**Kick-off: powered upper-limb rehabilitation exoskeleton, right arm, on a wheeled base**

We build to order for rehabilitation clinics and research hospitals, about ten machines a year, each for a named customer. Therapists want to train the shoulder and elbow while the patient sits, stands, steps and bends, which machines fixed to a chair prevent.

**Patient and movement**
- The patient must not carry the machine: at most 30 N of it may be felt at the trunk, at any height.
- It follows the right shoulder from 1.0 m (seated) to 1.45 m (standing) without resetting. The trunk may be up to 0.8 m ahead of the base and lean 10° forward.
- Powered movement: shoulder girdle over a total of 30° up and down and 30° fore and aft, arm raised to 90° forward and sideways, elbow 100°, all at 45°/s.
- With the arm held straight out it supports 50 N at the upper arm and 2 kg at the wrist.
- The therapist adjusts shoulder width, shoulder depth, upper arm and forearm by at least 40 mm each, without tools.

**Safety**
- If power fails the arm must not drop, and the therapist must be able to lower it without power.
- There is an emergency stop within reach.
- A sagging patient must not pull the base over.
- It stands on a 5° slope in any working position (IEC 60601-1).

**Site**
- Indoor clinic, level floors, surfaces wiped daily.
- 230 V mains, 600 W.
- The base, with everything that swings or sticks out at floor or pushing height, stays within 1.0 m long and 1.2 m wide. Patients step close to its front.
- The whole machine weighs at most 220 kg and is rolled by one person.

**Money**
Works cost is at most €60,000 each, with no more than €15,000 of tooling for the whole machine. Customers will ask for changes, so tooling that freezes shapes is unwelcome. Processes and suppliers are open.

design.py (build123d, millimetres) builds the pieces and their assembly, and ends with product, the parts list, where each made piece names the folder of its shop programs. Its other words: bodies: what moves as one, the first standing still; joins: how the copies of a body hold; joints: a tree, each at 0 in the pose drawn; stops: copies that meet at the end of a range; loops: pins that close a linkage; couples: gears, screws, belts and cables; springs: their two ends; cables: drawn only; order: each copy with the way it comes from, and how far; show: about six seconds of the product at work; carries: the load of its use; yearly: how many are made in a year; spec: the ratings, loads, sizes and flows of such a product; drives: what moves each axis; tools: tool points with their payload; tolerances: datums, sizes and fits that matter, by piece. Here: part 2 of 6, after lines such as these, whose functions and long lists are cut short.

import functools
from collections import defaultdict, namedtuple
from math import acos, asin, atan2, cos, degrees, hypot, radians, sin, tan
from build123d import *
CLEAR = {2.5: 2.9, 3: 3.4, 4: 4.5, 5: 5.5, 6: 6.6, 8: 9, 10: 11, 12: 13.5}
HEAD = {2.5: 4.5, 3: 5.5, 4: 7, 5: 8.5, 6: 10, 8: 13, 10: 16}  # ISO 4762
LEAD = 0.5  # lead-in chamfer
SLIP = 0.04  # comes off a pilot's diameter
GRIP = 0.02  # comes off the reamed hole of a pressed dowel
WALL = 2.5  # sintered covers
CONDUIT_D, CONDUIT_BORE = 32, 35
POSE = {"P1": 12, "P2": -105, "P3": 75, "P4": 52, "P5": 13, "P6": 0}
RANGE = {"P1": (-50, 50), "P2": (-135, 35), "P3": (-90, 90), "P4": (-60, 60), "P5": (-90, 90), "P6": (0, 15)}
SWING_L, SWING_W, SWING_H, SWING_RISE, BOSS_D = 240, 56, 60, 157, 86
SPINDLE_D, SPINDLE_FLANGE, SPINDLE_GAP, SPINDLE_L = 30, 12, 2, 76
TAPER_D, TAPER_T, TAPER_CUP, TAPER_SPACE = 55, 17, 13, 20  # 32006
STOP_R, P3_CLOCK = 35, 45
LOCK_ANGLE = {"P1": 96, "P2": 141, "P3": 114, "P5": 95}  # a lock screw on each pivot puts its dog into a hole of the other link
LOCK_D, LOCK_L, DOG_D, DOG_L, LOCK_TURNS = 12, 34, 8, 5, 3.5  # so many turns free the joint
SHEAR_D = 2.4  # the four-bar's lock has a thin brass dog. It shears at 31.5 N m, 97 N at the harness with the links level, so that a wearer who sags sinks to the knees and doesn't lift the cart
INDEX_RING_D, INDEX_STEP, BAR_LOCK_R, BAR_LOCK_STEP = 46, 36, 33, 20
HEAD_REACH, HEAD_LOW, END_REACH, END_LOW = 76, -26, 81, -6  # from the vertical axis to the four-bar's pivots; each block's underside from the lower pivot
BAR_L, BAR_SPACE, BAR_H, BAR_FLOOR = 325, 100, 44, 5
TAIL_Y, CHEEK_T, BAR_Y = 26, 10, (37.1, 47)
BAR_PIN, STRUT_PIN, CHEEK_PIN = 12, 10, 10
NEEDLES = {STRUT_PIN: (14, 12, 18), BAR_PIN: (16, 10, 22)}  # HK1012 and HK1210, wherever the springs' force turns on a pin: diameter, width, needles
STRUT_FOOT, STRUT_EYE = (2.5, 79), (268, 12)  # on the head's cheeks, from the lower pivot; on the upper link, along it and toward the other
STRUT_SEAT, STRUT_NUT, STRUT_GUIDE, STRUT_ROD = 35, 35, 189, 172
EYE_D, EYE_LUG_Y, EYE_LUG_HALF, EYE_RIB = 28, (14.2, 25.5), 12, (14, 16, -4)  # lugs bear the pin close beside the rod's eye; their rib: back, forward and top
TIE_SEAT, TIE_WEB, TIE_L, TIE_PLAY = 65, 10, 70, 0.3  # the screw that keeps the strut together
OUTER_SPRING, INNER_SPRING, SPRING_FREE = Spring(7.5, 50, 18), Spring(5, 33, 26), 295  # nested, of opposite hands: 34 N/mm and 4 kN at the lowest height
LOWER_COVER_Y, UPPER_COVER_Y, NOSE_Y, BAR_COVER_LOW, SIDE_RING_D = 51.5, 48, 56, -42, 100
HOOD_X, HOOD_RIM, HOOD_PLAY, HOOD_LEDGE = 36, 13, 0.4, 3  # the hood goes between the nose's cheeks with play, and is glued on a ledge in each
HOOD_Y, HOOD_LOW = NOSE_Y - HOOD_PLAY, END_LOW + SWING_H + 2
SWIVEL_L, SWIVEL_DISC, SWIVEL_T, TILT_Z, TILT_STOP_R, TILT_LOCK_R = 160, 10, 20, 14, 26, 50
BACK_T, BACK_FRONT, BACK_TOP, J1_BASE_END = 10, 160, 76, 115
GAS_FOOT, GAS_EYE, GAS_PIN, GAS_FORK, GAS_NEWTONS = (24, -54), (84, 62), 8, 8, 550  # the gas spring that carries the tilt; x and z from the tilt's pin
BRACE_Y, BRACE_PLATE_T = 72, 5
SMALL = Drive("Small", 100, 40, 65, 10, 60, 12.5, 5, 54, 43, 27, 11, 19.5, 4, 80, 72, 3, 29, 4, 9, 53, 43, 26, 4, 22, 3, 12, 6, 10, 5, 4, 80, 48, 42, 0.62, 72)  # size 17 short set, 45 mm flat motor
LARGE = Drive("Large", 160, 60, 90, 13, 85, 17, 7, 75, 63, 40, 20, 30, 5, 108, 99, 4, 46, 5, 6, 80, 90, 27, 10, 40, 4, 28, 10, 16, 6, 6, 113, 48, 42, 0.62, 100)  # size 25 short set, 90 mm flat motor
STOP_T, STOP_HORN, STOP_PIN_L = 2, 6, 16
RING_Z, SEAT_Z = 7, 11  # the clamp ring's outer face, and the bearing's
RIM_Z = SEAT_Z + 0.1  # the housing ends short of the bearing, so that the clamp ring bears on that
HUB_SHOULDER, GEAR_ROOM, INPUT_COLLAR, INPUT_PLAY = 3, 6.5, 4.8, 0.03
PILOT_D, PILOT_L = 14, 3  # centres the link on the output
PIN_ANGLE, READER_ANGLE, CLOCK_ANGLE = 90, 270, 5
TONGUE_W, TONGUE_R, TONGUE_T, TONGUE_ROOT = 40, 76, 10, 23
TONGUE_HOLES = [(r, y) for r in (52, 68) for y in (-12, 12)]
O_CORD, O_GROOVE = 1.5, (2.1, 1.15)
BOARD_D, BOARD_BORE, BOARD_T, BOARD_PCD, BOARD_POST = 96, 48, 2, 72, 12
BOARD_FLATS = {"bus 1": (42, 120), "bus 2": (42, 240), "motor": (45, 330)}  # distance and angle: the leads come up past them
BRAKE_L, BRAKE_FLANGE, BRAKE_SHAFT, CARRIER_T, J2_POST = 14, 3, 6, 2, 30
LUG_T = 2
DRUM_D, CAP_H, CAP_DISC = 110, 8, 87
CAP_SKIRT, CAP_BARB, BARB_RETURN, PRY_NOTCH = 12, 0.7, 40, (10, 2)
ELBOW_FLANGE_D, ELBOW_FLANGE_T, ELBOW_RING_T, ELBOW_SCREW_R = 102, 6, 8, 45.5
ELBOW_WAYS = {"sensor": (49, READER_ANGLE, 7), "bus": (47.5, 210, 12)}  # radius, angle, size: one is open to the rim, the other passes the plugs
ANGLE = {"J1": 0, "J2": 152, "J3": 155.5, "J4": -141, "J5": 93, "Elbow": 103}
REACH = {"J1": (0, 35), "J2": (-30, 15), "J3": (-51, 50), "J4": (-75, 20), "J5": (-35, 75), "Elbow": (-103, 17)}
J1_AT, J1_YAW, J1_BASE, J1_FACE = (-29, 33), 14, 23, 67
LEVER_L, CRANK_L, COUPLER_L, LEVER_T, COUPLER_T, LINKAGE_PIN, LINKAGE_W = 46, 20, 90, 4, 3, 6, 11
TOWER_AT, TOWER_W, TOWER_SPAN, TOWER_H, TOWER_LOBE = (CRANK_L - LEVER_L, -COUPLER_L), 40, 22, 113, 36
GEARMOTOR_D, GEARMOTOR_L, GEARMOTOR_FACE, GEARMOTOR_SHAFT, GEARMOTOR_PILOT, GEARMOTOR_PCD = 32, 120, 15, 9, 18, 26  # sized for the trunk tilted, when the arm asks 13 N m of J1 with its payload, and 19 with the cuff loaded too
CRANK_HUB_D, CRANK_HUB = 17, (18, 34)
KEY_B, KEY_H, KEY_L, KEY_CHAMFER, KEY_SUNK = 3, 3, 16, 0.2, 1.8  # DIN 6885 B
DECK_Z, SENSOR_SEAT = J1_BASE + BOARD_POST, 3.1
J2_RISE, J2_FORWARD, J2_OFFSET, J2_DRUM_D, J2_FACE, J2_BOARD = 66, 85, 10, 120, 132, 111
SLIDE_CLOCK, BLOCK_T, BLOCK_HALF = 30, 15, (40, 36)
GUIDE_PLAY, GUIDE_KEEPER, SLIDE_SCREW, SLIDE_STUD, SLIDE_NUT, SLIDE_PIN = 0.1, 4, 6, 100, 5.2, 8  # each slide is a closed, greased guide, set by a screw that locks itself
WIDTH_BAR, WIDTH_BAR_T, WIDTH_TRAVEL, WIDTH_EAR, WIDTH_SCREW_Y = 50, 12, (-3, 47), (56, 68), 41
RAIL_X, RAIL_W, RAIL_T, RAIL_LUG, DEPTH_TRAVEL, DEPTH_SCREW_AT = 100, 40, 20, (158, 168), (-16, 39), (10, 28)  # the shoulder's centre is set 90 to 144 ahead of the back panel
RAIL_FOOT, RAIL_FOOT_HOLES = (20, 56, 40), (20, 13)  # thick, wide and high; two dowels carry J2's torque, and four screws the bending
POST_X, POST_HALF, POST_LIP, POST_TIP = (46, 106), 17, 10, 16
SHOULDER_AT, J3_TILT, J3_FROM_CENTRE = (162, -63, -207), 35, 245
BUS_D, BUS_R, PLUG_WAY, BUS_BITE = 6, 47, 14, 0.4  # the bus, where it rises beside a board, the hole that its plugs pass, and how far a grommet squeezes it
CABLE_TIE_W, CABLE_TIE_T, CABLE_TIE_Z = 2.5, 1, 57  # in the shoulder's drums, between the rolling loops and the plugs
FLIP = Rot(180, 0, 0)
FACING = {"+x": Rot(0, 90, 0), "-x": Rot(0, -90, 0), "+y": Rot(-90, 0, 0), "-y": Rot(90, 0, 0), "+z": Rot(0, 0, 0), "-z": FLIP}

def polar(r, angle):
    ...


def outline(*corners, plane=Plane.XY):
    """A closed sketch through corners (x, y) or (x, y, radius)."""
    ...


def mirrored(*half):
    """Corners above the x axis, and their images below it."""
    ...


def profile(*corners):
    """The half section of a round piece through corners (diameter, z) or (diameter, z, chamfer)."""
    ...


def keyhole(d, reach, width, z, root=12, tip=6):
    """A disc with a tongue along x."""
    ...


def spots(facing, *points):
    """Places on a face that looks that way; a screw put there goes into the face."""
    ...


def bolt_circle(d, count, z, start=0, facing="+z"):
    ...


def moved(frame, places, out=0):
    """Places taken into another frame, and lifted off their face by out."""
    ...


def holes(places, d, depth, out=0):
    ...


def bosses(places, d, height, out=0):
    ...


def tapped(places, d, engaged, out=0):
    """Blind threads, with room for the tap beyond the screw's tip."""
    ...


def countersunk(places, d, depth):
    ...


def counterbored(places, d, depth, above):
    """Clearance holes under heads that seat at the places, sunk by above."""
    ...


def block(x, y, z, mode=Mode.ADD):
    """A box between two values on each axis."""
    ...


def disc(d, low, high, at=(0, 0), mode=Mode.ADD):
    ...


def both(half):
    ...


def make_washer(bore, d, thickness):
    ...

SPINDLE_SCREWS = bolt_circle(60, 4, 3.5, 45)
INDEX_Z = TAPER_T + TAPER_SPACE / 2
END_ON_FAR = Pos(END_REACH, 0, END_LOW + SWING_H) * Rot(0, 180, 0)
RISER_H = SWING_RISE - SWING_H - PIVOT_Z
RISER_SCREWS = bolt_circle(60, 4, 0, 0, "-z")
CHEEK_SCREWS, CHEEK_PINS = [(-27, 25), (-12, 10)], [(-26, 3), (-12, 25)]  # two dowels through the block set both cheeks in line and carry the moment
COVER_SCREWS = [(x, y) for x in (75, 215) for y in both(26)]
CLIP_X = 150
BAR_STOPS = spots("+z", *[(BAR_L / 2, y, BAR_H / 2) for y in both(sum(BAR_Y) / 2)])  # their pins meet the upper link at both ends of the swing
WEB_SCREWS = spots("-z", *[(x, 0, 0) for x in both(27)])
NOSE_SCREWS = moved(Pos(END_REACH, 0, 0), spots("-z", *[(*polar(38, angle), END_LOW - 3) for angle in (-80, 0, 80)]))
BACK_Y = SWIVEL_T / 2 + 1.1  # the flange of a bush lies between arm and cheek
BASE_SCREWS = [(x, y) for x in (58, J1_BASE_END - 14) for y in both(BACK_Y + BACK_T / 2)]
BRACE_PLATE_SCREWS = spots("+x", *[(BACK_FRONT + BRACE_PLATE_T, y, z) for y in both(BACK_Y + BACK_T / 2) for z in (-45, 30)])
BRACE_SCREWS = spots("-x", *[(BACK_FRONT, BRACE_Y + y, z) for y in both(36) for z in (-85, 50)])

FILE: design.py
def pivot_seat(pivot, clock=0):
    """In a boss that stands on z = 0: two bearing seats, the groove whose ends meet the spindle's pin, and the lock screw's thread."""
    low, reach = TAPER_T + TAPER_SPACE, RANGE[pivot]
    revolve(profile((0, 0), (TAPER_D + 2 * LEAD, 0), (TAPER_D, LEAD), (TAPER_D, TAPER_T), (48, TAPER_T), (48, low), (TAPER_D, low), (TAPER_D, SWING_H - LEAD), (TAPER_D + 2 * LEAD, SWING_H), (0, SWING_H)),
            Axis.Z, mode=Mode.SUBTRACT)
    play = degrees(0.5 / STOP_R)
    with BuildSketch() as groove:
        SlotArc(Edge.make_circle(STOP_R, start_angle=180 + clock - reach[1] + play, end_angle=180 + clock - reach[0] - play), 7)
    extrude(groove.sketch, 6, mode=Mode.SUBTRACT)
    holes([lock_place(LOCK_ANGLE[pivot], BOSS_D / 2)], LOCK_D, 22)


def lock_place(angle, r):
    return Rot(0, 0, angle) * Pos(r, 0, INDEX_Z) * FACING["+x"]


def make_swing_link(pivot):
    with BuildPart() as link:
        with BuildSketch() as plan:
            with Locations((0, 0), (SWING_L, 0)):
                Circle(BOSS_D / 2)
            Rectangle(SWING_L, SWING_W, align=(Align.MIN, Align.CENTER))
            fillet(plan.vertices().filter_by(lambda v: abs(abs(v.Y) - SWING_W / 2) < 0.01), 30)
        extrude(amount=SWING_H)
        extrude(outline(*mirrored((SWING_L - 50, SWING_W / 2 - 6, 11), (50, SWING_W / 2 - 6, 11))), SWING_H - 12, mode=Mode.SUBTRACT)
        pivot_seat(pivot)
        end = Pos(SWING_L, 0, SWING_H)
        holes([end], SPINDLE_D, 5)
        if pivot == "P1":
            holes(moved(Pos(SWING_L, 0, 0), RISER_SCREWS), CLEAR[8], SWING_H)
        else:
            tapped(moved(end * Rot(0, 0, P3_CLOCK), SPINDLE_SCREWS, -3.5), 8, 17)
            holes([end * Rot(0, 0, P3_CLOCK) * Pos(STOP_R, 0, 0)], CLEAR[8], SWING_H)
            holes([Pos(70, 0, SWING_H)], 5, 12)
    return link.part


def make_riser():
    with BuildPart() as riser:
        revolve(profile((24, -4), (SPINDLE_D - SLIP, -4, LEAD), (SPINDLE_D - SLIP, 0), (BOSS_D, 0, LEAD), (BOSS_D, RISER_H, LEAD), (SPINDLE_D, RISER_H, LEAD), (SPINDLE_D, RISER_H - 5), (24, RISER_H - 5)), Axis.Z)
        tapped(RISER_SCREWS, 8, 20)
        tapped(moved(Pos(0, 0, RISER_H - 3.5), SPINDLE_SCREWS), 8, 17)
    return riser.part


def make_pivot_block(pivot):
    """The head on P3 or, upside down, the end block under P5; its tail points along x."""
    reach, low, way = (HEAD_REACH, HEAD_LOW, 1) if pivot == "P3" else (END_REACH, -END_LOW - SWING_H, -1)
    with BuildPart() as head:
        extrude(keyhole(BOSS_D, reach - 3, 2 * TAIL_Y, 0, 11, 2), SWING_H)
        pivot_seat(pivot, P3_CLOCK if pivot == "P3" else 180)
        if pivot == "P5":
            tapped(spots("+z", *[(*polar(38, 180 + angle), SWING_H) for angle in (-80, 0, 80)]), 4, 7)
        for side in ("+y", "-y"):
            tapped(spots(side, *[(reach + x, int(side[0] + "1") * TAIL_Y, way * z - low) for x, z in CHEEK_SCREWS]), 6, 10)
        holes(spots("+y", *[(reach + x, TAIL_Y, way * z - low) for x, z in CHEEK_PINS]), CHEEK_PIN - GRIP, 2 * TAIL_Y)
    return head.part


def make_cheek(side, index=False):
    """Lies on z = 0 with its countersinks up (side 1) or down; the lower pivot is the origin. index: with the sector that locks the four-bar."""
    with BuildPart() as cheek:
        with BuildSketch() as plan:
            if index:
                Circle(BAR_LOCK_R + 11)
                add(outline((-10, 0), polar(150, -66), polar(150, 0), polar(150, 80)), mode=Mode.INTERSECT)
            waist = [] if index else [(15, 22, 20), (10, 45, 40), (15, 68, 20)]  # clears the strut's pin
            add(outline((-35, -18, 4), (15, -18, 15), *waist, (15, BAR_SPACE + 15, 14), (-17, BAR_SPACE + 15, 14), (-17, 65, 30), (-35, 38, 10)))
            if index:
                fillet(plan.vertices().filter_by(lambda v: v.X > -10 and v.Y < 60), 6)
        extrude(amount=CHEEK_T)
        if index:
            holes(spots("+z", *[(*polar(BAR_LOCK_R, angle), CHEEK_T) for angle in range(POSE["P4"], RANGE["P4"][0], -BAR_LOCK_STEP)]), SHEAR_D + 0.1, CHEEK_T)
        holes(spots("+z", (0, 0, CHEEK_T), (0, BAR_SPACE, CHEEK_T)), BAR_PIN - GRIP, CHEEK_T)
        holes(spots("+z", (*STRUT_FOOT, CHEEK_T)), STRUT_PIN - GRIP, CHEEK_T)
        holes(spots("+z", *[(*hole, CHEEK_T) for hole in CHEEK_PINS]), CHEEK_PIN - GRIP, CHEEK_T)
        countersunk(spots("+z" if side > 0 else "-z", *[(*hole, CHEEK_T * (side > 0)) for hole in CHEEK_SCREWS]), 6, CHEEK_T)
    return cheek.part


def make_bar_link(upper):
    """A channel along x with its floor below; the upper one is fitted upside down."""
    low = -BAR_H / 2
    with BuildPart() as link:
        with BuildSketch(Plane.XZ):
            with Locations((BAR_L / 2, 0)):
                SlotCenterToCenter(BAR_L, BAR_H)
        extrude(amount=BAR_Y[1], both=True)
        block((-50, BAR_L + 50), both(BAR_Y[0]), (low + BAR_FLOOR, BAR_H), Mode.SUBTRACT)
        for x0, x1 in ((-100, 48), (STRUT_EYE[0] + EYE_RIB[1] if upper else BAR_L - 48, BAR_L + 100)):
            extrude(outline(*mirrored((x1, BAR_Y[0], 11), (x0, BAR_Y[0], 11))), BAR_H, both=True, mode=Mode.SUBTRACT)
        holes(spots("+y", (0, BAR_Y[1], 0)), NEEDLES[BAR_PIN][0] - GRIP if upper else BAR_PIN + 2, 2 * BAR_Y[1])
        holes(spots("+y", (BAR_L, BAR_Y[1], 0)), BAR_PIN + 2, 2 * BAR_Y[1])
        holes(spots("-z", *[(*hole, low) for hole in COVER_SCREWS]), 4, BAR_FLOOR)
        if upper:
            (x, z), (back, forward, top) = STRUT_EYE, EYE_RIB
            with BuildSketch(Plane.XY.offset(low)):
                add(outline(*mirrored((x + forward + 12, BAR_Y[0]), (x - back - 12, BAR_Y[0]))))
                for x0, x1 in ((0, x - back), (x + forward, BAR_L + 100)):
                    add(outline(*mirrored((x1, BAR_Y[0], 11), (x0, BAR_Y[0], 11))), mode=Mode.SUBTRACT)
            extrude(amount=top - low)
            for side in (-1, 1):
                block((x - EYE_LUG_HALF, x + EYE_LUG_HALF), [side * y for y in EYE_LUG_Y], (top, BAR_H / 2))
            holes(spots("+y", (STRUT_EYE[0], BAR_Y[1], STRUT_EYE[1])), STRUT_PIN - GRIP, 2 * BAR_Y[1])
            holes(spots("-z", (CLIP_X, 0, low)), 5, BAR_FLOOR)
        else:
            holes(spots("+y", (BAR_LOCK_R, BAR_Y[1], 0)), LOCK_D, 11)
            holes(BAR_STOPS, 6 - GRIP, 12)
    return link.part


def make_strut_tube():
    d, spigot, floor = OUTER_SPRING.d, INNER_SPRING.d - 2 * INNER_SPRING.wire - 1.5, TIE_SEAT + TIE_WEB
    with BuildPart() as guide:  # the pin's hole is the origin; the tie screw's head runs in the bore at the foot
        revolve(profile((HEAD[8] + 1, -12), (d, -12, 4), (d, STRUT_SEAT, LEAD), (spigot, STRUT_SEAT), (spigot, STRUT_GUIDE, 2), (12, STRUT_GUIDE, LEAD), (12, floor), (CLEAR[8], floor),
                        (CLEAR[8], TIE_SEAT), (HEAD[8] + 1, TIE_SEAT)), Axis.Z)
        holes(spots("+y", (0, d / 2, 0)), NEEDLES[STRUT_PIN][0] - GRIP, d)
    return guide.part


def make_strut_rod():
    with BuildPart() as rod:  # the pin's hole is the origin; M16 for the adjusting nut
        revolve(profile((0, -STRUT_ROD), (11.94, -STRUT_ROD, 1), (11.94, -58), (16, -58, 1), (16, -15), (13.2, -15), (13.2, -12), (EYE_D, -12, LEAD), (EYE_D, 12, 2), (0, 12)), Axis.Z)
        holes(spots("+y", (0, EYE_D / 2, 0)), NEEDLES[STRUT_PIN][0] - GRIP, EYE_D)
        tapped(spots("-z", (0, 0, -STRUT_ROD)), 8, 22)
    return rod.part


def make_strut_nut():
    d, spigot = OUTER_SPRING.d, INNER_SPRING.d - 2 * INNER_SPRING.wire - 1
    with BuildPart() as nut:  # its seat for the springs is z = 0; an 8 mm tommy bar turns it
        revolve(profile((16, -6), (spigot, -6, 1), (spigot, 0), (d, 0, LEAD), (d, 14, 1), (16, 14)), Axis.Z)
        holes([Rot(0, 0, 60 * k) * Pos(d / 2, 0, 7) * FACING["+x"] for k in range(6)], 8.2, 11)
    return nut.part


def strut_span(angle):
    """From the strut's foot to its eye, as (x, z), with the four-bar raised by that angle."""
    eye = Vector(STRUT_EYE[0], -STRUT_EYE[1]).rotate(Axis.Z, angle) + Vector(0, BAR_SPACE)
    return eye - Vector(*STRUT_FOOT)


SPRING_L = round(strut_span(POSE["P4"]).length - STRUT_SEAT - STRUT_NUT, 2)
STRUT_LONGEST = strut_span(RANGE["P4"][1]).length + TIE_PLAY


def make_spring(spring):
    return make_washer(spring.d - 2 * spring.wire, spring.d, SPRING_L)


def channel(inner, floor, wall, radius):
    """The section of a cover along x that is open above."""
    with BuildSketch(Plane.YZ.offset(-100)) as section:
        add(outline(*[(way * (inner + wall), z, radius) for way, z in ((-1, floor), (1, floor), (1, 200), (-1, 200))]))
        add(outline(*[(way * inner, z, radius - wall) for way, z in ((-1, floor + wall), (1, floor + wall), (1, 190), (-1, 190))]), mode=Mode.SUBTRACT)
    return section.sketch


def make_lower_bar_cover():
    r, low, outer = SIDE_RING_D / 2 - 2, BAR_COVER_LOW, LOWER_COVER_Y + 3
    with BuildPart() as shell:
        extrude(channel(LOWER_COVER_Y, low, 3, 12), 500)
        extrude(outline((0, low - 1), (BAR_L - 42, low - 1), (BAR_L + 4, -20, 20), (BAR_L + 4, 25, 10), (BAR_L - 75, 58, 30), (60, 58, 60), (0, r), plane=Plane.XZ), 100, both=True, mode=Mode.INTERSECT)
        for span in ((-1, 24), (BAR_L - 38, BAR_L)):  # the floor ends square at both ends
            block(span, both(LOWER_COVER_Y - 1), (low - 1, 0), Mode.SUBTRACT)
        block((BAR_L - 62, BAR_L), both(12), (low - 1, 0), Mode.SUBTRACT)
        for way in ("+y", "-y"):
            side = spots(way, (0, int(way[0] + "1") * outer, 0))
            bosses(side, SIDE_RING_D, 3)
            bosses(side, SIDE_RING_D - 17, 4, 2.5)
        seats = spots("-z", *[(*hole, -BAR_H / 2 - 3) for hole in COVER_SCREWS])
        bosses(seats, 13, -BAR_H / 2 - low - 1, -BAR_H / 2 - low - 4)
        counterbored(seats, 4, 3, 30)
        holes(spots("+y", (BAR_LOCK_R, outer + 3, 0)), LOCK_D + 2, 8)
    return shell.part


def make_side_ring():
    with BuildPart() as ring:
        revolve(profile((SIDE_RING_D - 16.4, 0), (SIDE_RING_D, 0), (SIDE_RING_D, 3.5, 2), (SIDE_RING_D - 16.4, 3.5, LEAD)), Axis.Z)
    return ring.part


def make_upper_bar_cover():
    low = -BAR_H / 2 - WALL
    with BuildPart() as shell:
        extrude(channel(UPPER_COVER_Y, low, WALL, 3.5), 500)
        extrude(outline((-26, low - 1, 24), (BAR_L + 26, low - 1, 24), (BAR_L + 26, 20, 20), (BAR_L - 20, 42, 20), (20, 42, 20), (-26, 20, 20), plane=Plane.XZ), 100, both=True, mode=Mode.INTERSECT)
        for span in ((-50, 20), (BAR_L - 52, BAR_L + 50)):
            block(span, both(UPPER_COVER_Y), (low - 1, 0), Mode.SUBTRACT)
        holes(spots("-z", *[(*hole, low) for hole in COVER_SCREWS]), CLEAR[4], WALL)
        holes(spots("-z", (CLIP_X, 0, low)), CLEAR[5], WALL)
    return shell.part


def make_conduit_clip():
    with BuildPart() as clip:  # the conduit runs along x
        with BuildSketch(Plane.YZ.offset(-16)):
            with Locations((0, 26)):
                Circle(22)
            Rectangle(22, 10, align=(Align.CENTER, Align.MIN))
            with Locations((0, 26)):
                Circle(CONDUIT_BORE / 2, mode=Mode.SUBTRACT)
        extrude(amount=-14)
        block((-30, 8), both(11), (0, 4))
        holes([Pos(0, 0, 4)], CLEAR[5], 4)
    return clip.part


def nose_plan(inset, z):
    return outline(*mirrored((END_REACH + 49 - inset, NOSE_Y - 12 - inset / 2, 36 - inset), (45, NOSE_Y + 3 - inset, 100), (-34 - inset, NOSE_Y + 3 - inset)), plane=Plane.XY.offset(z))


def make_nose_cover():
    low, top = END_LOW - 3, END_LOW + SWING_H
    with BuildPart() as nose:
        extrude(nose_plan(0, low), 160)
        extrude(nose_plan(3, END_LOW), 160, mode=Mode.SUBTRACT)
        extrude(nose_plan(3, low) & outline(*mirrored((END_REACH - 16, NOSE_Y + 3), (-40, NOSE_Y + 3)), plane=Plane.XY.offset(low)), END_LOW - low, mode=Mode.SUBTRACT)
        for side in both(1):
            block((HOOD_X - HOOD_RIM, HOOD_X), (side * (NOSE_Y - HOOD_LEDGE), side * (NOSE_Y + 1)), (HOOD_LOW - HOOD_LEDGE, HOOD_LOW))
        extrude(outline((200, low - 1), (200, top), (52, top, 20), (34, BAR_SPACE + 14, 25), (-26, BAR_SPACE + 14, 25), (-26, 56, 40), (28, low - 1, 20), plane=Plane.XZ), 100, both=True, mode=Mode.INTERSECT)
        disc(66, low, END_LOW, (END_REACH, 0), Mode.SUBTRACT)
        holes(NOSE_SCREWS, CLEAR[4], 3)
        holes([END_ON_FAR * lock_place(LOCK_ANGLE["P5"], NOSE_Y + 5)], LOCK_D + 4, 18)
    return nose.part


def hood_side(inset):
    front, back, low, top = HOOD_X - inset, 13 - inset, HOOD_LOW - inset, BAR_SPACE + 33 - inset
    return outline((front, low), (front, top, 22 - inset), (back, top), (back, low), plane=Plane.XZ)


def make_nose_hood():
    with BuildPart() as hood:
        extrude(hood_side(0), HOOD_Y, both=True)
        fillet([edge for edge in hood.edges() if abs(edge.center().Y) > HOOD_Y - 0.1 and edge.center().X > 13.2 and edge.center().Z > HOOD_LOW + 1], 5)
        extrude(hood_side(3), HOOD_Y - 3.5, both=True, mode=Mode.SUBTRACT)
        extrude(hood_side(HOOD_RIM), HOOD_Y, both=True, mode=Mode.SUBTRACT)
    return hood.part


def make_swivel_disc():
    with BuildPart() as plate:
        disc(BOSS_D, 0, SWIVEL_DISC)
        disc(SPINDLE_D + 0.3, 0, SWIVEL_DISC, mode=Mode.SUBTRACT)
        holes(moved(FLIP, SPINDLE_SCREWS), 8, 20)
        countersunk(WEB_SCREWS, 8, SWIVEL_DISC)
    return plate.part


def make_swivel_arm():
    """Lies on z = 0; y is up when it is fitted. The arc slot's ends are the stops of the tilt, and a hole under each takes the lock's dog."""
    x, y, step = SWIVEL_L + GAS_FOOT[0], TILT_Z + GAS_FOOT[1], (SWIVEL_T - GAS_FORK) / 2 + 0.1
    with BuildPart() as arm:
        extrude(outline((-37, 0), (52, 0, 30), (112, -8, 30), (128, -52, 14), (x + 10, -52, 10), (x + 10, y + 6, 10), (x - 6, y + 22, 20), (SWIVEL_L + 20, 32, 18),
                        (14, 32, 18), (2, 56, 11), (-26, 56, 11), (-26, 34, 12), (-37, 24, 8)), SWIVEL_T)
        for z in (0, SWIVEL_T - step):  # the lug in the gas spring's clevis
            extrude(outline((x - 12, -60), (x + 20, -60), (x + 20, y + 28), (x - 12, y + 28, 6.5), plane=Plane.XY.offset(z)), step, mode=Mode.SUBTRACT)
        disc(GAS_PIN - GRIP, 0, SWIVEL_T, (x, y), Mode.SUBTRACT)
        with BuildSketch():
            with Locations((85, 14)):
                SlotOverall(62, 18)
            with Locations((-11, 38)):
                SlotOverall(20, 12, rotation=95)
            with Locations((SWIVEL_L, TILT_Z)):
                play = degrees(0.6 / TILT_STOP_R)
                SlotArc(Edge.make_circle(TILT_STOP_R, start_angle=270 - RANGE["P6"][1] + play, end_angle=270 - play), 9.2)
        extrude(amount=SWIVEL_T, mode=Mode.SUBTRACT)
        disc(BAR_PIN + 2, 0, SWIVEL_T, (SWIVEL_L, TILT_Z), Mode.SUBTRACT)
        holes(moved(Pos(SWIVEL_L, TILT_Z), spots("+z", *[(*polar(TILT_LOCK_R, 270 - tilt), SWIVEL_T) for tilt in RANGE["P6"]])), DOG_D + 0.1, SWIVEL_T)
        tapped(spots("-y", *[(screw.position.X, 0, SWIVEL_T / 2) for screw in WEB_SCREWS]), 8, 15)
    return arm.part


def make_back_cheek(lock):
    """Lies on z = 0; y is up when it is fitted, and the tilt's pin is the origin. lock: with the lock screw's thread."""
    with BuildPart() as cheek:
        extrude(outline((-18, -62, 14), (BACK_FRONT, -62), (BACK_FRONT, BACK_TOP), (44, BACK_TOP), (44, 18, 14), (-18, 18, 16)), BACK_T)
        extrude(outline((28, -46, 8), (88, -46, 8), (88, 40, 8), (62, 40, 8), (62, 0, 16), (28, 0, 8)), BACK_T, mode=Mode.SUBTRACT)
        extrude(outline(*[(x, y, 8) for x, y in ((104, -46), (BACK_FRONT - 20, -46), (BACK_FRONT - 20, 52), (104, 52))]), BACK_T, mode=Mode.SUBTRACT)
        disc(BAR_PIN - GRIP, 0, BACK_T, mode=Mode.SUBTRACT)
        disc(8 - GRIP, 0, BACK_T, (0, -TILT_STOP_R), Mode.SUBTRACT)
        disc(GAS_PIN - GRIP, 0, BACK_T, GAS_EYE, Mode.SUBTRACT)
        if lock:
            disc(LOCK_D, 0, BACK_T, (0, -TILT_LOCK_R), Mode.SUBTRACT)
        tapped(spots("+y", *[(x, BACK_TOP, BACK_T / 2) for x, _ in BASE_SCREWS[::2]]), 6, 13)
        tapped(spots("+x", *[(BACK_FRONT, screw.position.Z, BACK_T / 2) for screw in BRACE_PLATE_SCREWS[:2]]), 6, 11)
    return cheek.part


def make_gas_spring_tube():
    with BuildPart() as tube_:  # the eye is the origin, and its bush fills the room between the cheeks
        revolve(profile((0, 0), (10, 0), (10, -14), (18, -14, 3), (18, -76, 1.5), (8.1, -76), (8.1, -20), (0, -20)), Axis.Z)
        bosses(spots("+y", (0, BACK_Y, 0)), 14, 2 * BACK_Y - 0.4, -0.2)
        holes(spots("+y", (0, BACK_Y, 0)), GAS_PIN + 0.1, 2 * BACK_Y)
    return tube_.part


def make_gas_spring_rod():
    with BuildPart() as rod:  # the pin of its clevis, DIN 71752 8 x 16, is the origin
        extrude(outline((-8, -9, 6), (8, -9, 6), (8, 24), (-8, 24), plane=Plane.XZ), GAS_FORK, both=True)
        block(both(9), both(GAS_FORK / 2), (-10, 16), Mode.SUBTRACT)
        disc(8, 24, 90)
        holes(spots("+y", (0, GAS_FORK, 0)), GAS_PIN + 0.1, 2 * GAS_FORK)
    return rod.part


BRACE_PLATE = Pos(BACK_FRONT, 0, 0) * Plane.YZ.location


def make_brace_plate():
    with BuildPart() as plate:
        extrude(outline((-28, -62, 10), (BRACE_Y - 52, -100, 14), (BRACE_Y + 52, -100, 14), (BRACE_Y + 52, 66, 14), (-28, 66, 10)), BRACE_PLATE_T)
        extrude(outline(*[(BRACE_Y + x, y, 12) for x, y in ((-26, -66), (30, -66), (30, 32), (-26, 32))]), BRACE_PLATE_T, mode=Mode.SUBTRACT)
        countersunk(moved(BRACE_PLATE.inverse(), BRACE_PLATE_SCREWS), 6, BRACE_PLATE_T)
        holes(moved(BRACE_PLATE.inverse(), BRACE_SCREWS), CLEAR[5], BRACE_PLATE_T)
    return plate.part


# ---------------------------------------------------------------- drive modules

def levels(drive):
    """The hub's face, the gear set's top, the housing's top and the motor's face."""
    hub = SEAT_Z + drive.bearing_w + HUB_SHOULDER
    return hub, hub + drive.gear_l, hub + drive.gear_l + GEAR_ROOM, hub + drive.gear_l + GEAR_ROOM + drive.plate_t


def link_screws(drive):
    return bolt_circle(drive.link_pcd, 6, -drive.link_seat, 30, "-z")


def cup_screws(drive, through=3):
    """Grade 12.9 with threadlocker: their friction carries the joint's torque."""
    return bolt_circle(drive.boss_pcd, 6, levels(drive)[0] + through)


def ring_screws(drive):
    return bolt_circle(drive.case_pcd, 8, RING_Z, 22.5, "-z")


def spline_screws(drive):
    return bolt_circle(drive.gear_pcd, 8, levels(drive)[1], 22.5)


def plate_screws(drive):
    return bolt_circle(drive.case_pcd + (drive is LARGE), 4, levels(drive)[3], 45)


def motor_screws(drive):
    return bolt_circle(drive.motor_pcd, 3, levels(drive)[2] - 1.2, 0, "-z")


def reader_screws(drive):
    return moved(Rot(0, 0, READER_ANGLE), spots("-z", *[(drive.encoder_d / 2 + 6.5, y, RING_Z - 1.8) for y in both(7)]))


def stop_pin(drive):
    return Pos(*polar(drive.case_pcd / 2, PIN_ANGLE), STOP_T + 0.3)


def clock_pin(drive):
    """The dowel through flange, stop plate and link: they go together in one way only, and it shares the torque."""
    return Pos(*polar(drive.link_pcd / 2, CLOCK_ANGLE))


def carrier_z(drive):
    """Where the brake's carrier lies on its posts."""
    return levels(drive)[3] + (J2_POST if drive is LARGE else LUG_T + 2 * BOARD_POST + BOARD_T)


def carrier_posts(drive, z):
    return bolt_circle(drive.post_pcd, 3, z, 60)


def brake_screws(drive):
    return bolt_circle(drive.brake_pcd, 3, carrier_z(drive) + CARRIER_T + BRAKE_FLANGE, 60)


def board_posts(z):
    return bolt_circle(BOARD_PCD, 3, z, 60)


def link_pad(drive, thickness):
    """What every link has where it is screwed to an output at z = 0: the pilot's bore, six holes and the dowel's."""
    holes([Pos()], PILOT_D, thickness)
    holes([clock_pin(drive)], drive.clock_pin + 0.1, drive.link_seat)
    holes(link_screws(drive), CLEAR[drive.link_screw], drive.link_seat)


def make_bearing_outer(drive):
    pitch, ridge, middle = (drive.bore + drive.bearing_d) / 2, 0.27 * drive.bearing_w, drive.bearing_w / 2
    with BuildPart() as ring:
        revolve(profile((pitch + 0.5, 0), (drive.bearing_d, 0, LEAD), (drive.bearing_d, drive.bearing_w, LEAD), (pitch + 0.5, drive.bearing_w),
                        (pitch + 0.5, middle + ridge), (pitch + 0.5 + 2 * ridge, middle), (pitch + 0.5, middle - ridge)), Axis.Z)
    return ring.part


def make_bearing_inner(drive):
    pitch, ridge, middle = (drive.bore + drive.bearing_d) / 2, 0.27 * drive.bearing_w, drive.bearing_w / 2
    with BuildPart() as ring:  # the crossed rollers are drawn as one ridge
        revolve(profile((drive.bore, 0, LEAD), (pitch - 0.5, 0), (pitch - 0.5, middle - ridge), (pitch, middle - ridge), (pitch + 2 * ridge, middle), (pitch, middle + ridge),
                        (pitch - 0.5, middle + ridge), (pitch - 0.5, drive.bearing_w), (drive.bore, drive.bearing_w, LEAD)), Axis.Z)
    return ring.part


def make_circular_spline(drive):
    top = levels(drive)[1]
    with BuildPart() as ring:
        revolve(profile((drive.cup_d + 0.3, top - drive.spline_w), (drive.gear_d, top - drive.spline_w, LEAD), (drive.gear_d, top), (drive.cup_d + 0.3, top)), Axis.Z)
        holes(spline_screws(drive), CLEAR[3], drive.spline_w)
    return ring.part


def make_flexspline(drive):
    low, top = levels(drive)[:2]
    with BuildPart() as cup:
        revolve(profile((drive.boss_bore, low), (drive.boss_d, low), (drive.boss_d, low + 0.8), (drive.cup_d, low + 0.8, 1), (drive.cup_d, top), (drive.cup_d - 1.4, top),
                        (drive.cup_d - 1.4, low + 1.5, 0.6), (drive.boss_d, low + 1.5), (drive.boss_d, low + 3), (drive.boss_bore, low + 3)), Axis.Z)
        holes(cup_screws(drive), CLEAR[drive.boss_screw], 3)
    return cup.part


def make_wave_generator(drive):
    top = levels(drive)[1]
    low, race = top - drive.spline_w + 0.5, 0.82 * drive.cup_d
    with BuildPart() as plug:
        revolve(profile((drive.input_d, low), (drive.cup_d - 1.6, low, LEAD), (drive.cup_d - 1.6, top), (race + 2.5, top), (race + 2.5, top - 1), (race - 2.5, top - 1),
                        (race - 2.5, top), (drive.input_d, top)), Axis.Z)
    return plug.part


def make_motor_stator(drive):
    face = levels(drive)[3]
    with BuildPart() as stator:  # flange, Hall board and the wound core inside the rotor's cup
        revolve(profile((drive.shaft + 0.1, face - 2), (drive.motor_pilot - SLIP, face - 2), (drive.motor_pilot - SLIP, face), (drive.motor_d, face), (drive.motor_d, face + 8),
                        (drive.motor_d - 7, face + 8), (drive.motor_d - 7, face + drive.motor_l - 3), (drive.shaft + 0.1, face + drive.motor_l - 3)), Axis.Z)
        holes(bolt_circle(drive.motor_pcd, 3, face, 0, "-z"), drive.motor_screw, 7.5)
    return stator.part


def make_motor_rotor(drive, braked=True):
    _, gear, _, face = levels(drive)
    top, tip, ring, end = face + drive.motor_l, gear - drive.spline_w, gear + INPUT_COLLAR, carrier_z(drive) + CARRIER_T + BRAKE_L - 3
    with BuildPart() as rotor:  # the input hub stops at its retaining ring
        revolve(profile((0, tip), (drive.shaft, tip, 0.3), (drive.shaft, ring), (drive.shaft + 3, ring), (drive.shaft + 3, ring + 1), (drive.shaft, ring + 1), (drive.shaft, top - 2), (drive.motor_d - 6, top - 2),
                        (drive.motor_d - 6, face + 8.6), (drive.motor_d, face + 8.6), (drive.motor_d, top, 1), (0, top)), Axis.Z)
        block((drive.shaft / 2 - 0.5, drive.shaft), both(drive.shaft), (tip, ring), Mode.SUBTRACT)
        holes(bolt_circle(0.55 * drive.motor_d, 6, top), 0.16 * drive.motor_d, 2)
        if braked:  # the second shaft end, with its flat
            revolve(profile((0, top), (BRAKE_SHAFT - 0.03, top), (BRAKE_SHAFT - 0.03, end, LEAD), (0, end)), Axis.Z)
            block((BRAKE_SHAFT / 2 - 0.5, BRAKE_SHAFT), both(BRAKE_SHAFT), (top + 1, end), Mode.SUBTRACT)
    return rotor.part

def make_brake_body(drive):
    low, cavity = carrier_z(drive) + CARRIER_T, drive.brake_pcd - 7.5
    with BuildPart() as body:  # flange, armature and coil, with the springs inside
        revolve(profile((11, low), (drive.brake_d, low), (drive.brake_d, low + BRAKE_L, LEAD), (11, low + BRAKE_L), (11, low + BRAKE_FLANGE + 2.2), (cavity, low + BRAKE_FLANGE + 2.2),
                        (cavity, low + BRAKE_FLANGE), (11, low + BRAKE_FLANGE)), Axis.Z)
        holes(brake_screws(drive), CLEAR[2.5], BRAKE_FLANGE)
        holes(brake_screws(drive), 6.5, BRAKE_L, BRAKE_L)
    return body.part


def make_brake_disc(drive):
    low, d = carrier_z(drive) + CARRIER_T + BRAKE_FLANGE + 0.1, drive.brake_pcd - 8.5
    with BuildPart() as plate:  # drawn released; its hub floats on the shaft's flat
        revolve(profile((BRAKE_SHAFT, low - 2), (10, low - 2), (10, low), (d, low), (d, low + 2), (10, low + 2), (10, low + 6), (BRAKE_SHAFT, low + 6)), Axis.Z)
        block((BRAKE_SHAFT / 2 - 0.47, BRAKE_SHAFT / 2 + 1), both(2), (low - 2, low + 6))
    return plate.part


def make_brake_carrier(drive):
    low, tip = carrier_z(drive), drive.post_pcd / 2 + 4
    with BuildPart() as spider:  # three arms, which leave the board's plugs open
        with BuildSketch(Plane.XY.offset(low)) as plan:
            Circle(drive.brake_d / 2 + 1.5)
            with PolarLocations(tip / 2, 3, 60):
                SlotOverall(tip, 9)
            fillet(plan.vertices().filter_by(lambda v: abs(hypot(v.X, v.Y) - drive.brake_d / 2 - 1.5) < 0.01 and abs(v.Y) > 0.01), 5)
            Circle(drive.brake_pcd / 2 - 5, mode=Mode.SUBTRACT)
        extrude(amount=CARRIER_T)
        holes(carrier_posts(drive, low + CARRIER_T), CLEAR[3], CARRIER_T)
        holes(brake_screws(drive), 2.5, BRAKE_FLANGE + CARRIER_T)
    return spider.part


def input_set_screw(drive):
    return spots("+x", (drive.shaft / 2 - 0.5 + 5, 0, levels(drive)[1] + 2.4))


def make_input_hub(drive):
    top, bore, seat = levels(drive)[1], drive.shaft + INPUT_PLAY, drive.input_d + GRIP
    low, collar = top - drive.spline_w + 0.5, drive.input_d + 4
    with BuildPart() as hub:  # pressed into the wave generator, which closes its bore by about 0.01
        revolve(profile((bore, low), (seat, low, 0.3), (seat, top), (collar, top), (collar, top + INPUT_COLLAR, 0.3), (bore, top + INPUT_COLLAR)), Axis.Z)
        holes(input_set_screw(drive), 3, 6, 1)
    return hub.part


def make_output_hub(drive):
    face, low = levels(drive)[0], SEAT_Z + 2.1
    with BuildPart() as hub:
        revolve(profile((5, low), (drive.bore, low, LEAD), (drive.bore, face - HUB_SHOULDER), (drive.bore + 5, face - HUB_SHOULDER), (drive.bore + 5, face, 0.3),
                        (drive.boss_bore - SLIP, face), (drive.boss_bore - SLIP, face + 2, 0.3), (5, face + 2)), Axis.Z)
        holes(link_screws(drive), drive.link_screw, face - low, -drive.link_seat - low)
        holes(cup_screws(drive), drive.boss_screw, face - low, -3)
    return hub.part


def make_output_flange(drive):
    with BuildPart() as flange:  # clamps the bearing's inner ring and carries the encoder's ring
        revolve(profile((9.5, -PILOT_L), (PILOT_D - SLIP, -PILOT_L, LEAD), (PILOT_D - SLIP, STOP_T), (drive.bore - SLIP, STOP_T, LEAD), (drive.bore - SLIP, RING_Z), (drive.bore + 7, RING_Z),
                        (drive.bore + 7, SEAT_Z), (drive.bore - SLIP, SEAT_Z), (drive.bore - SLIP, SEAT_Z + 2, LEAD), (CLEAR[5], SEAT_Z + 2), (CLEAR[5], RING_Z), (9.5, RING_Z)), Axis.Z)
        holes(link_screws(drive), CLEAR[drive.link_screw], SEAT_Z, -drive.link_seat - STOP_T)
        holes([clock_pin(drive) * FLIP], drive.clock_pin - GRIP, SEAT_Z + 2)
    return flange.part


def make_clamp_ring(drive):
    with BuildPart() as ring:
        disc(drive.case_d, RING_Z, SEAT_Z)
        disc(max(drive.bearing_d - 9, drive.encoder_d + 2), RING_Z, SEAT_Z, mode=Mode.SUBTRACT)
        countersunk(ring_screws(drive), drive.ring_screw, SEAT_Z - RING_Z)
        holes(reader_screws(drive), 2.5, 6)
        holes([stop_pin(drive) * FLIP], drive.pin - GRIP, SEAT_Z)
    return ring.part


def bearing_seat_holes(drive):
    """What takes the clamp ring's screws, and the stop pin, which is pressed home on its hole's floor."""
    tapped(ring_screws(drive), drive.ring_screw, 6, RING_Z - SEAT_Z)
    holes([stop_pin(drive) * FLIP], drive.pin + 0.1, STOP_PIN_L)


def make_housing(drive, flange=False):
    hub, gear, top, _ = levels(drive)
    seat, floor = SEAT_Z + drive.bearing_w, gear - drive.spline_w
    foot = [(ELBOW_FLANGE_D, RIM_Z, LEAD), (ELBOW_FLANGE_D, SEAT_Z + ELBOW_FLANGE_T, LEAD), (drive.case_d - SLIP, SEAT_Z + ELBOW_FLANGE_T)] if flange else [(drive.case_d - SLIP, RIM_Z, LEAD)]
    with BuildPart() as housing:
        revolve(profile((drive.bearing_d, RIM_Z, LEAD), *foot, (drive.case_d - SLIP, top, LEAD), (drive.gear_d, top, 0.3), (drive.gear_d, floor), (drive.cup_d + 3, floor),
                        (drive.cup_d + 3, hub + 1), (drive.gear_pcd + 5, hub + 1), (drive.gear_pcd + 5, seat), (drive.bearing_d, seat)), Axis.Z)
        bearing_seat_holes(drive)
        holes(spline_screws(drive), 3, floor - hub - 1, -drive.spline_w)
        tapped(plate_screws(drive), 4, 8 if drive is SMALL else 10, -drive.plate_t)
        if flange:
            holes(ELBOW_SCREWS, 4, 20)
            elbow_ways(Pos(), 20)
    return housing.part


def motor_seat(drive):
    """What every motor plate has: the pilot in the housing, the O-ring's groove and the motor's holes."""
    _, _, low, top = levels(drive)
    groove = drive.gear_d + 1.5 + O_CORD
    disc(drive.gear_d - SLIP, low - 1.2, low)
    revolve(profile((groove - O_GROOVE[0], low), (groove + O_GROOVE[0], low), (groove + O_GROOVE[0], low + O_GROOVE[1]), (groove - O_GROOVE[0], low + O_GROOVE[1])), Axis.Z, mode=Mode.SUBTRACT)
    disc(drive.motor_pilot, low - 2, top, mode=Mode.SUBTRACT)
    countersunk(motor_screws(drive), drive.motor_screw, drive.plate_t + 2)
    holes(plate_screws(drive), CLEAR[4], drive.plate_t)


def make_motor_plate(tongue=True):
    _, _, low, top = levels(SMALL)
    with BuildPart() as plate:
        extrude(keyhole(SMALL.case_d - SLIP, TONGUE_R * tongue, TONGUE_W, low), top - low)
        if tongue:  # it carries all that lies beyond, and so runs on as a rib up to the motor
            extrude(outline(*mirrored((TONGUE_R, TONGUE_W / 2, 6), (TONGUE_ROOT, TONGUE_W / 2, 6)), plane=Plane.XY.offset(low)), TONGUE_T)
            countersunk(tongue_screws(True), 5, TONGUE_T)
        motor_seat(SMALL)
        holes(board_posts(top), 3, top - low)
    return plate.part


def make_encoder_ring(drive):
    with BuildPart() as ring:
        revolve(profile((drive.bore, RING_Z - 4), (drive.encoder_d, RING_Z - 4), (drive.encoder_d, RING_Z), (drive.bore, RING_Z)), Axis.Z)
    return ring.part


def make_encoder_reader():
    with BuildPart() as reader:  # x = 0 is the ring's rim
        block((0.2, 9.6), both(4), (RING_Z - 4.3, RING_Z))
        block((3.4, 9.6), both(10), (RING_Z - 1.8, RING_Z))
        holes(spots("+z", *[(6.5, y, RING_Z) for y in both(7)]), CLEAR[2.5], 2)
    return reader.part


def make_stop_plate(drive, axis):
    """Turns with the link. Its two horns meet the pin just outside the controller's range, and its disc keeps fingers from them."""
    r, pose, reach = drive.case_pcd / 2, ANGLE[axis], REACH[axis]
    margin = degrees(asin(drive.pin / 2 / r)) + 2
    with BuildPart() as plate:
        disc(drive.guard_d, 0, STOP_T)
        for end, way in ((reach[0], 1), (reach[1], -1)):
            face = PIN_ANGLE - pose - end + way * margin
            extrude(outline(*[(*polar(r + out, face + way * turn), 1) for out, turn in ((-5, 0), (3.5, 0), (3.5, 14), (-5, 14))]), STOP_HORN)
        holes([Pos(0, 0, STOP_T)], PILOT_D + 0.3, STOP_T)
        holes(link_screws(drive), CLEAR[drive.link_screw], STOP_T, -drive.link_seat)
        holes([clock_pin(drive)], drive.clock_pin + 0.1, STOP_T, STOP_T)
    return plate.part


def make_driver_board():
    with BuildPart() as board:  # fitted upside down: chips toward the motor, plugs toward the cap
        disc(BOARD_D, 0, BOARD_T)
        disc(BOARD_BORE, 0, BOARD_T, mode=Mode.SUBTRACT)
        for r, angle in BOARD_FLATS.values():
            with Locations(Rot(0, 0, -angle)):
                block((r, BOARD_D), both(BOARD_D), (0, BOARD_T), Mode.SUBTRACT)
        holes(board_posts(BOARD_T), 3.2, BOARD_T)
    return board.part


def cap_groove(face):
    """Takes the barb of a cap whose top is at face."""
    low, bore = face - CAP_H - CAP_SKIRT, DRUM_D - 2 * WALL
    disc(bore + 2 * CAP_BARB + 0.4, low, low + 2.7, mode=Mode.SUBTRACT)


def drum_lugs(z):
    for post in board_posts(z):
        with Locations(Rot(0, 0, degrees(atan2(post.position.Y, post.position.X)))):
            block((BOARD_PCD / 2 - 4.5, DRUM_D / 2 - 1), both(5), (z, z + LUG_T))
            block((SMALL.case_d / 2 + 1.5, DRUM_D / 2 - 1), both(5), (z - 5, z + 5))
    holes(board_posts(z + LUG_T), CLEAR[3], LUG_T)


CABLE_TIES = [Rot(0, 0, BOARD_FLATS[name][1]) * Pos(BUS_R, 0, CABLE_TIE_Z) for name in ("bus 1", "bus 2")]


def tie_bridges():
    """Inside a drum, where the bus comes and goes: a cable tie passes behind each."""
    wall = DRUM_D / 2 - WALL - BUS_R
    with Locations(*CABLE_TIES):
        block((BUS_D / 2, wall + 1), both(BUS_D / 2), both(5))
        block((wall - CABLE_TIE_T - 0.2, wall), both(BUS_D / 2), both(CABLE_TIE_W / 2 + 0.5), Mode.SUBTRACT)


def make_drum(low, face, notch=None, lugs=True):
    """The sleeve round a small drive, held under the board's standoffs. notch: how high it is open for the tongue and its link."""
    with BuildPart() as drum:
        revolve(profile((DRUM_D - 2 * WALL, low), (DRUM_D, low, 0.8), (DRUM_D, face - CAP_H), (DRUM_D - 2 * WALL, face - CAP_H)), Axis.Z)
        cap_groove(face)
        if lugs:
            drum_lugs(levels(SMALL)[3])
        if notch:
            tie_bridges()
            block((0, DRUM_D), both(TONGUE_W / 2 + 13), (low, notch), Mode.SUBTRACT)
    return drum.part


def make_cap_ring():
    r, inner, skirt = DRUM_D / 2, CAP_DISC / 2, DRUM_D / 2 - WALL - 0.2
    low, barb = -CAP_H - CAP_SKIRT, 0.2 + CAP_BARB
    with BuildPart() as ring:  # six hooks, ramped both ways, and a notch to prise it off
        revolve(outline((inner, 0, 1), (r, 0, 6), (r, -CAP_H), (skirt, -CAP_H), (skirt, low + 2.9), (skirt + barb, low + 2.9 - barb / tan(radians(BARB_RETURN))), (skirt - 0.4, low), (skirt - 1.2, low),
                        (skirt - 1.2, -5.3), (inner - 2.5, -5.3), (inner - 2.5, -3.3), (inner, -3.3), plane=Plane.XZ), Axis.Z)
        with PolarLocations(skirt, 6, 30):
            block(both(8), both(21.5), (low, -CAP_H - 2), Mode.SUBTRACT)
        with BuildSketch(Plane.XY.offset(-CAP_H)):
            Rectangle(PRY_NOTCH[0], r, align=(Align.CENTER, Align.MIN))
            Circle(skirt + 0.1, mode=Mode.SUBTRACT)
        extrude(amount=PRY_NOTCH[1], mode=Mode.SUBTRACT)
    return ring.part


def make_cap_disc():
    with BuildPart() as face:
        revolve(profile((0, -3.3), (CAP_DISC - 0.5, -3.3), (CAP_DISC - 0.5, -0.6, 0.6), (0, -0.6)), Axis.Z)
    return face.part


ELBOW_RING_TOP = SEAT_Z + ELBOW_FLANGE_T + ELBOW_RING_T
ELBOW_SCREWS = bolt_circle(2 * ELBOW_SCREW_R, 6, ELBOW_RING_TOP, 0)


def elbow_ways(frame, depth):
    for r, angle, d in ELBOW_WAYS.values():
        holes([frame * Pos(*polar(r, angle), ELBOW_RING_TOP)], d, depth)


# ---------------------------------------------------------------- scapula: J1, J2 and the two slides

J1_ON_BACK = Pos(*J1_AT, BACK_TOP + J1_BASE) * Rot(0, 0, J1_YAW) * FLIP
J2_ON_J1 = FLIP * Pos(J2_FORWARD, -J2_OFFSET, J2_RISE) * Rot(0, -90, 0) * Rot(0, 0, 180)
J3_ON_SLIDE = Pos(*SHOULDER_AT) * Rot(-J3_TILT, 0, 0) * Pos(0, 0, J3_FROM_CENTRE) * Rot(0, 0, 180)
J1_BASE_SCREWS = moved(J1_ON_BACK.inverse(), spots("+z", *[(*hole, BACK_TOP + J1_BASE - SEAT_Z) for hole in BASE_SCREWS]))
J1_POSTS = Rot(0, 0, 180)
LID_SCREWS = spots("-z", *[(*hole, SEAT_Z - WALL) for hole in ((48, 0), (4, -66), (-48, -48), (-10, 47))])
GEARMOTOR_HOLES = bolt_circle(GEARMOTOR_PCD, 4, GEARMOTOR_FACE, 45)
GEARMOTOR_SCREWS = moved(Pos(*TOWER_AT, 0), GEARMOTOR_HOLES, J1_BASE - GEARMOTOR_FACE)
TOWER_WAY = (TOWER_AT[0], TOWER_AT[1] - 27)
CONDUIT_SOCKET = Pos(TOWER_AT[0] - TOWER_W, TOWER_AT[1] - TOWER_SPAN, -42) * FACING["-x"]
CONDUIT_FLOOR = TOWER_W / 2 + WALL - 3
CONDUIT_GROMMET = CONDUIT_SOCKET * Pos(0, 0, -CONDUIT_FLOOR)
TOWER_GROMMET = Pos(TOWER_AT[0] + TOWER_W / 2, TOWER_AT[1] - 15, -34) * FACING["+x"]
RELEASE_BUTTON = Pos(*TOWER_WAY, -TOWER_H) * FLIP
LEVER_ANGLE = 180 - sum(REACH["J1"]) / 2  # in the middle of J1's range, lever and crank stand square to the coupler
LEVER_TIP = Vector(polar(LEVER_L, LEVER_ANGLE))
LEVER_FROM_TOWER = LEVER_TIP - Vector(TOWER_AT)
CRANK_ANGLE = degrees(atan2(LEVER_FROM_TOWER.Y, LEVER_FROM_TOWER.X) + acos((LEVER_FROM_TOWER.length ** 2 + CRANK_L ** 2 - COUPLER_L ** 2) / (2 * LEVER_FROM_TOWER.length * CRANK_L)))
CRANK_TIP = Vector(TOWER_AT) + Vector(polar(CRANK_L, CRANK_ANGLE))
SENSOR_SCREWS = bolt_circle(17, 3, DECK_Z, 0, "-z")
CRANK_SET_SCREW = spots("-x", (-GEARMOTOR_SHAFT / 2 - 5, 0, J1_BASE + 6))
J2_DRUM_SCREWS = [Rot(0, 0, angle) * Pos(J2_DRUM_D / 2, 0, levels(LARGE)[2] + LARGE.plate_t / 2) * FACING["+x"] for angle in (100, 260)]
J2_GROMMETS = [Rot(0, 0, angle) * Pos(J2_DRUM_D / 2, 0, 93) * FACING["+x"] for angle in (BOARD_FLATS["bus 2"][1], 165)]  # the second lies beyond the sweep of the depth rail
WIDTH_FLOOR, POST_MIDDLE = -BLOCK_T - WIDTH_BAR_T - GUIDE_PLAY, sum(POST_X) / 2
WIDTH_SCREW = Pos(WIDTH_EAR[1], WIDTH_SCREW_Y, -BLOCK_T - WIDTH_BAR_T / 2) * FACING["+x"]
DEPTH_SCREW = Pos(RAIL_LUG[1], *DEPTH_SCREW_AT) * FACING["+x"]
WIDTH_KEEPER_SCREWS = spots("-z", *[(x, y, WIDTH_FLOOR - GUIDE_KEEPER) for x in both(BLOCK_HALF[0] - 9) for y in both((BLOCK_HALF[1] + WIDTH_BAR / 2) / 2)])
DEPTH_KEEPER_SCREWS = spots("-z", *[(x, y, -GUIDE_PLAY - GUIDE_KEEPER) for x in (POST_X[0] + 7, POST_X[1] - 7) for y in both((RAIL_W + POST_LIP) / 2)])
RAIL_SCREWS, RAIL_PINS = [spots("-z", *[(RAIL_X + x, (RAIL_FOOT[2] - WIDTH_BAR) / 2 + y, -BLOCK_T - WIDTH_BAR_T) for x in both(RAIL_FOOT_HOLES[0]) for y in row]) for row in (both(RAIL_FOOT_HOLES[1]), [0])]


def tongue_screws(outside):
    return spots("+z" if outside else "-z", *[(*hole, levels(SMALL)[2] + TONGUE_T * outside) for hole in TONGUE_HOLES])


def egg(r, at, small, z):
    """A circle about the origin and a smaller one, with their tangents."""
    way, lean = degrees(atan2(at[1], at[0])), degrees(acos((r - small) / hypot(*at)))
    with BuildSketch(Plane.XY.offset(z)) as sketch:
        with BuildLine():
            near, far = CenterArc((0, 0), r, way + lean, 360 - 2 * lean), CenterArc(at, small, way - lean, 2 * lean)
            Line(near @ 1, far @ 0)
            Line(far @ 1, near @ 0)
        make_face()
    return sketch.sketch


def j1_plan(inset, z):
    return egg(DRUM_D / 2 - inset, (TOWER_AT[0], TOWER_AT[1] - 9), TOWER_LOBE - inset, z)


def make_j1_base():
    seat = SEAT_Z + SMALL.bearing_w
    tongue = [(J1_ON_BACK.inverse() * Pos(x, y)).position for x, y in ((-40, 20), (25, -25), (J1_BASE_END, -25), (J1_BASE_END, 25), (45, 25), (0, 60))]
    with BuildPart() as base:
        with BuildSketch(Plane.XY.offset(SEAT_Z)) as plan:
            add(j1_plan(0, 0))
            add(outline(*[(corner.X, corner.Y, r) for corner, r in zip(tongue, (0, 30, 6, 6, 30, 0))]))
            fillet(plan.vertices().filter_by(lambda v: abs(hypot(v.X, v.Y) - DRUM_D / 2) < 0.01 and v.X > -30 and v.Y > -20), 10)
        extrude(amount=J1_BASE - SEAT_Z)
        disc(SMALL.case_d + 1, SEAT_Z, RIM_Z, mode=Mode.SUBTRACT)
        revolve(profile((0, RIM_Z), (SMALL.bearing_d + 2 * LEAD, RIM_Z), (SMALL.bearing_d, RIM_Z + LEAD), (SMALL.bearing_d, seat), (SMALL.gear_pcd + 5, seat), (SMALL.gear_pcd + 5, J1_BASE), (0, J1_BASE)),
                Axis.Z, mode=Mode.SUBTRACT)
        bearing_seat_holes(SMALL)
        disc(GEARMOTOR_D + 1, SEAT_Z, GEARMOTOR_FACE, TOWER_AT, Mode.SUBTRACT)
        disc(GEARMOTOR_PILOT, SEAT_Z, J1_BASE, TOWER_AT, Mode.SUBTRACT)
        disc(PLUG_WAY + 2, SEAT_Z, J1_BASE, TOWER_WAY, Mode.SUBTRACT)
        countersunk(GEARMOTOR_SCREWS, 3, J1_BASE - GEARMOTOR_FACE)
        holes(J1_BASE_SCREWS, CLEAR[6], J1_BASE - SEAT_Z)
        holes(moved(J1_POSTS, board_posts(J1_BASE)) + LID_SCREWS, 3, 20)
    return base.part


def make_gearmotor_body():
    d, face, top, pilot, bore = GEARMOTOR_D, GEARMOTOR_FACE, GEARMOTOR_FACE - GEARMOTOR_L, GEARMOTOR_PILOT - SLIP, GEARMOTOR_SHAFT + 0.1
    with BuildPart() as body:  # brake, motor with its encoder, and four planetary stages
        revolve(profile((0, top), (d - 2, top, 1), (d - 2, top + 22), (d, top + 22), (d, top + 66), (d - 1, top + 66.5), (d, top + 67), (d, face), (pilot, face), (pilot, face + 2),
                        (bore, face + 2), (bore, face - 12.1), (0, face - 12.1)), Axis.Z)
        holes(GEARMOTOR_HOLES, 3, 6)
    return body.part


def make_gearmotor_shaft():
    with BuildPart() as shaft:
        revolve(profile((0, GEARMOTOR_FACE - 12), (GEARMOTOR_SHAFT, GEARMOTOR_FACE - 12), (GEARMOTOR_SHAFT, CRANK_HUB[1], 0.3), (0, CRANK_HUB[1])), Axis.Z)
        block((GEARMOTOR_SHAFT / 2 - KEY_SUNK, GEARMOTOR_SHAFT), both(KEY_B / 2), CRANK_HUB, Mode.SUBTRACT)
    return shaft.part


KEYWAY_TOP = GEARMOTOR_SHAFT / 2 - KEY_SUNK + KEY_H + 0.2


def make_j1_crank(keyway=True):
    low = levels(SMALL)[0]
    with BuildPart() as crank:  # keyed; the set screw only keeps it on
        extrude(egg(CRANK_HUB_D / 2, (CRANK_L, 0), LINKAGE_W / 2, low), LEVER_T)
        disc(CRANK_HUB_D, *CRANK_HUB)
        disc(GEARMOTOR_SHAFT, *CRANK_HUB, mode=Mode.SUBTRACT)
        if keyway:
            block((0, KEYWAY_TOP), both(KEY_B / 2), CRANK_HUB, Mode.SUBTRACT)
        holes([Pos(CRANK_L, 0, low + LEVER_T)], LINKAGE_PIN, LEVER_T)
        holes(CRANK_SET_SCREW, 5, 7.5)
    return crank.part


def make_j1_lever():
    low = levels(SMALL)[0]
    with BuildPart() as lever:
        extrude(egg(16, (LEVER_TIP.X, LEVER_TIP.Y), LINKAGE_W / 2, low), LEVER_T)
        holes([Pos(0, 0, low + LEVER_T)], SMALL.boss_bore, LEVER_T)
        holes([Pos(LEVER_TIP) * Pos(0, 0, low + LEVER_T)], LINKAGE_PIN, LEVER_T)
        holes(cup_screws(SMALL, LEVER_T), CLEAR[SMALL.boss_screw], LEVER_T)
    return lever.part


def make_j1_coupler():
    with BuildPart() as coupler:
        with BuildSketch():
            with Locations((COUPLER_L / 2, 0)):
                SlotCenterToCenter(COUPLER_L, LINKAGE_W)
        extrude(amount=COUPLER_T)
        holes(spots("+z", (0, 0, COUPLER_T), (COUPLER_L, 0, COUPLER_T)), LINKAGE_PIN + 0.1, COUPLER_T)
    return coupler.part


def make_linkage_pin():
    head = LEVER_T + COUPLER_T + 0.4
    with BuildPart() as pin:
        revolve(profile((0, 0), (LINKAGE_PIN + 0.04, 0, 0.3), (LINKAGE_PIN + 0.04, head), (9, head), (9, head + 1.6, 0.3), (0, head + 1.6)), Axis.Z)
    return pin.part


def make_sensor_coupling():
    low = levels(SMALL)[0] + 2
    with BuildPart() as coupling:  # M5 stud; its thin sleeve grips the sensor's shaft and gives to misalignment
        revolve(profile((0, low - 6), (5, low - 6, 0.5), (5, low - 1.6), (3.8, low - 1.6), (3.8, low), (10, low), (10, low + 2.5), (4.8, low + 2.5), (4.8, low + 6.5), (SENSOR_SEAT, low + 6.5), (SENSOR_SEAT, low + 1.5), (0, low + 1.5)), Axis.Z)
    return coupling.part


def make_sensor_body():
    face = DECK_Z + WALL
    with BuildPart() as body:
        revolve(profile((3.27, face - 1.5), (9.5, face - 1.5), (9.5, face), (22, face), (22, face + 12, 1), (0, face + 12), (0, face + 6.1), (3.27, face + 6.1)), Axis.Z)
        holes(SENSOR_SCREWS, 2.5, 5, -WALL)
    return body.part


def make_sensor_shaft():
    with BuildPart() as shaft:
        revolve(profile((0, DECK_Z - 6.5), (3.17, DECK_Z - 6.5, 0.3), (3.17, DECK_Z + WALL + 6), (0, DECK_Z + WALL + 6)), Axis.Z)
    return shaft.part


def make_j1_tub():
    with BuildPart() as tub:
        extrude(j1_plan(0, J1_BASE + 0.1), BOARD_POST + WALL - 0.1)
        extrude(j1_plan(WALL, J1_BASE), BOARD_POST, mode=Mode.SUBTRACT)
        revolve(profile((DRUM_D - 2 * WALL, DECK_Z + WALL), (DRUM_D, DECK_Z + WALL), (DRUM_D, J1_FACE - CAP_H), (DRUM_D - 2 * WALL, J1_FACE - CAP_H)), Axis.Z)
        cap_groove(J1_FACE)
        holes([Pos(0, 0, DECK_Z + WALL)], 10, WALL)
        holes(moved(J1_POSTS, spots("+z", *[(*polar(44, angle), DECK_Z + WALL) for _, angle in BOARD_FLATS.values()])), PLUG_WAY + 2, WALL)
        holes(SENSOR_SCREWS, CLEAR[2.5], WALL)
        holes(moved(J1_POSTS, board_posts(DECK_Z + WALL)), CLEAR[3], WALL)
    return tub.part
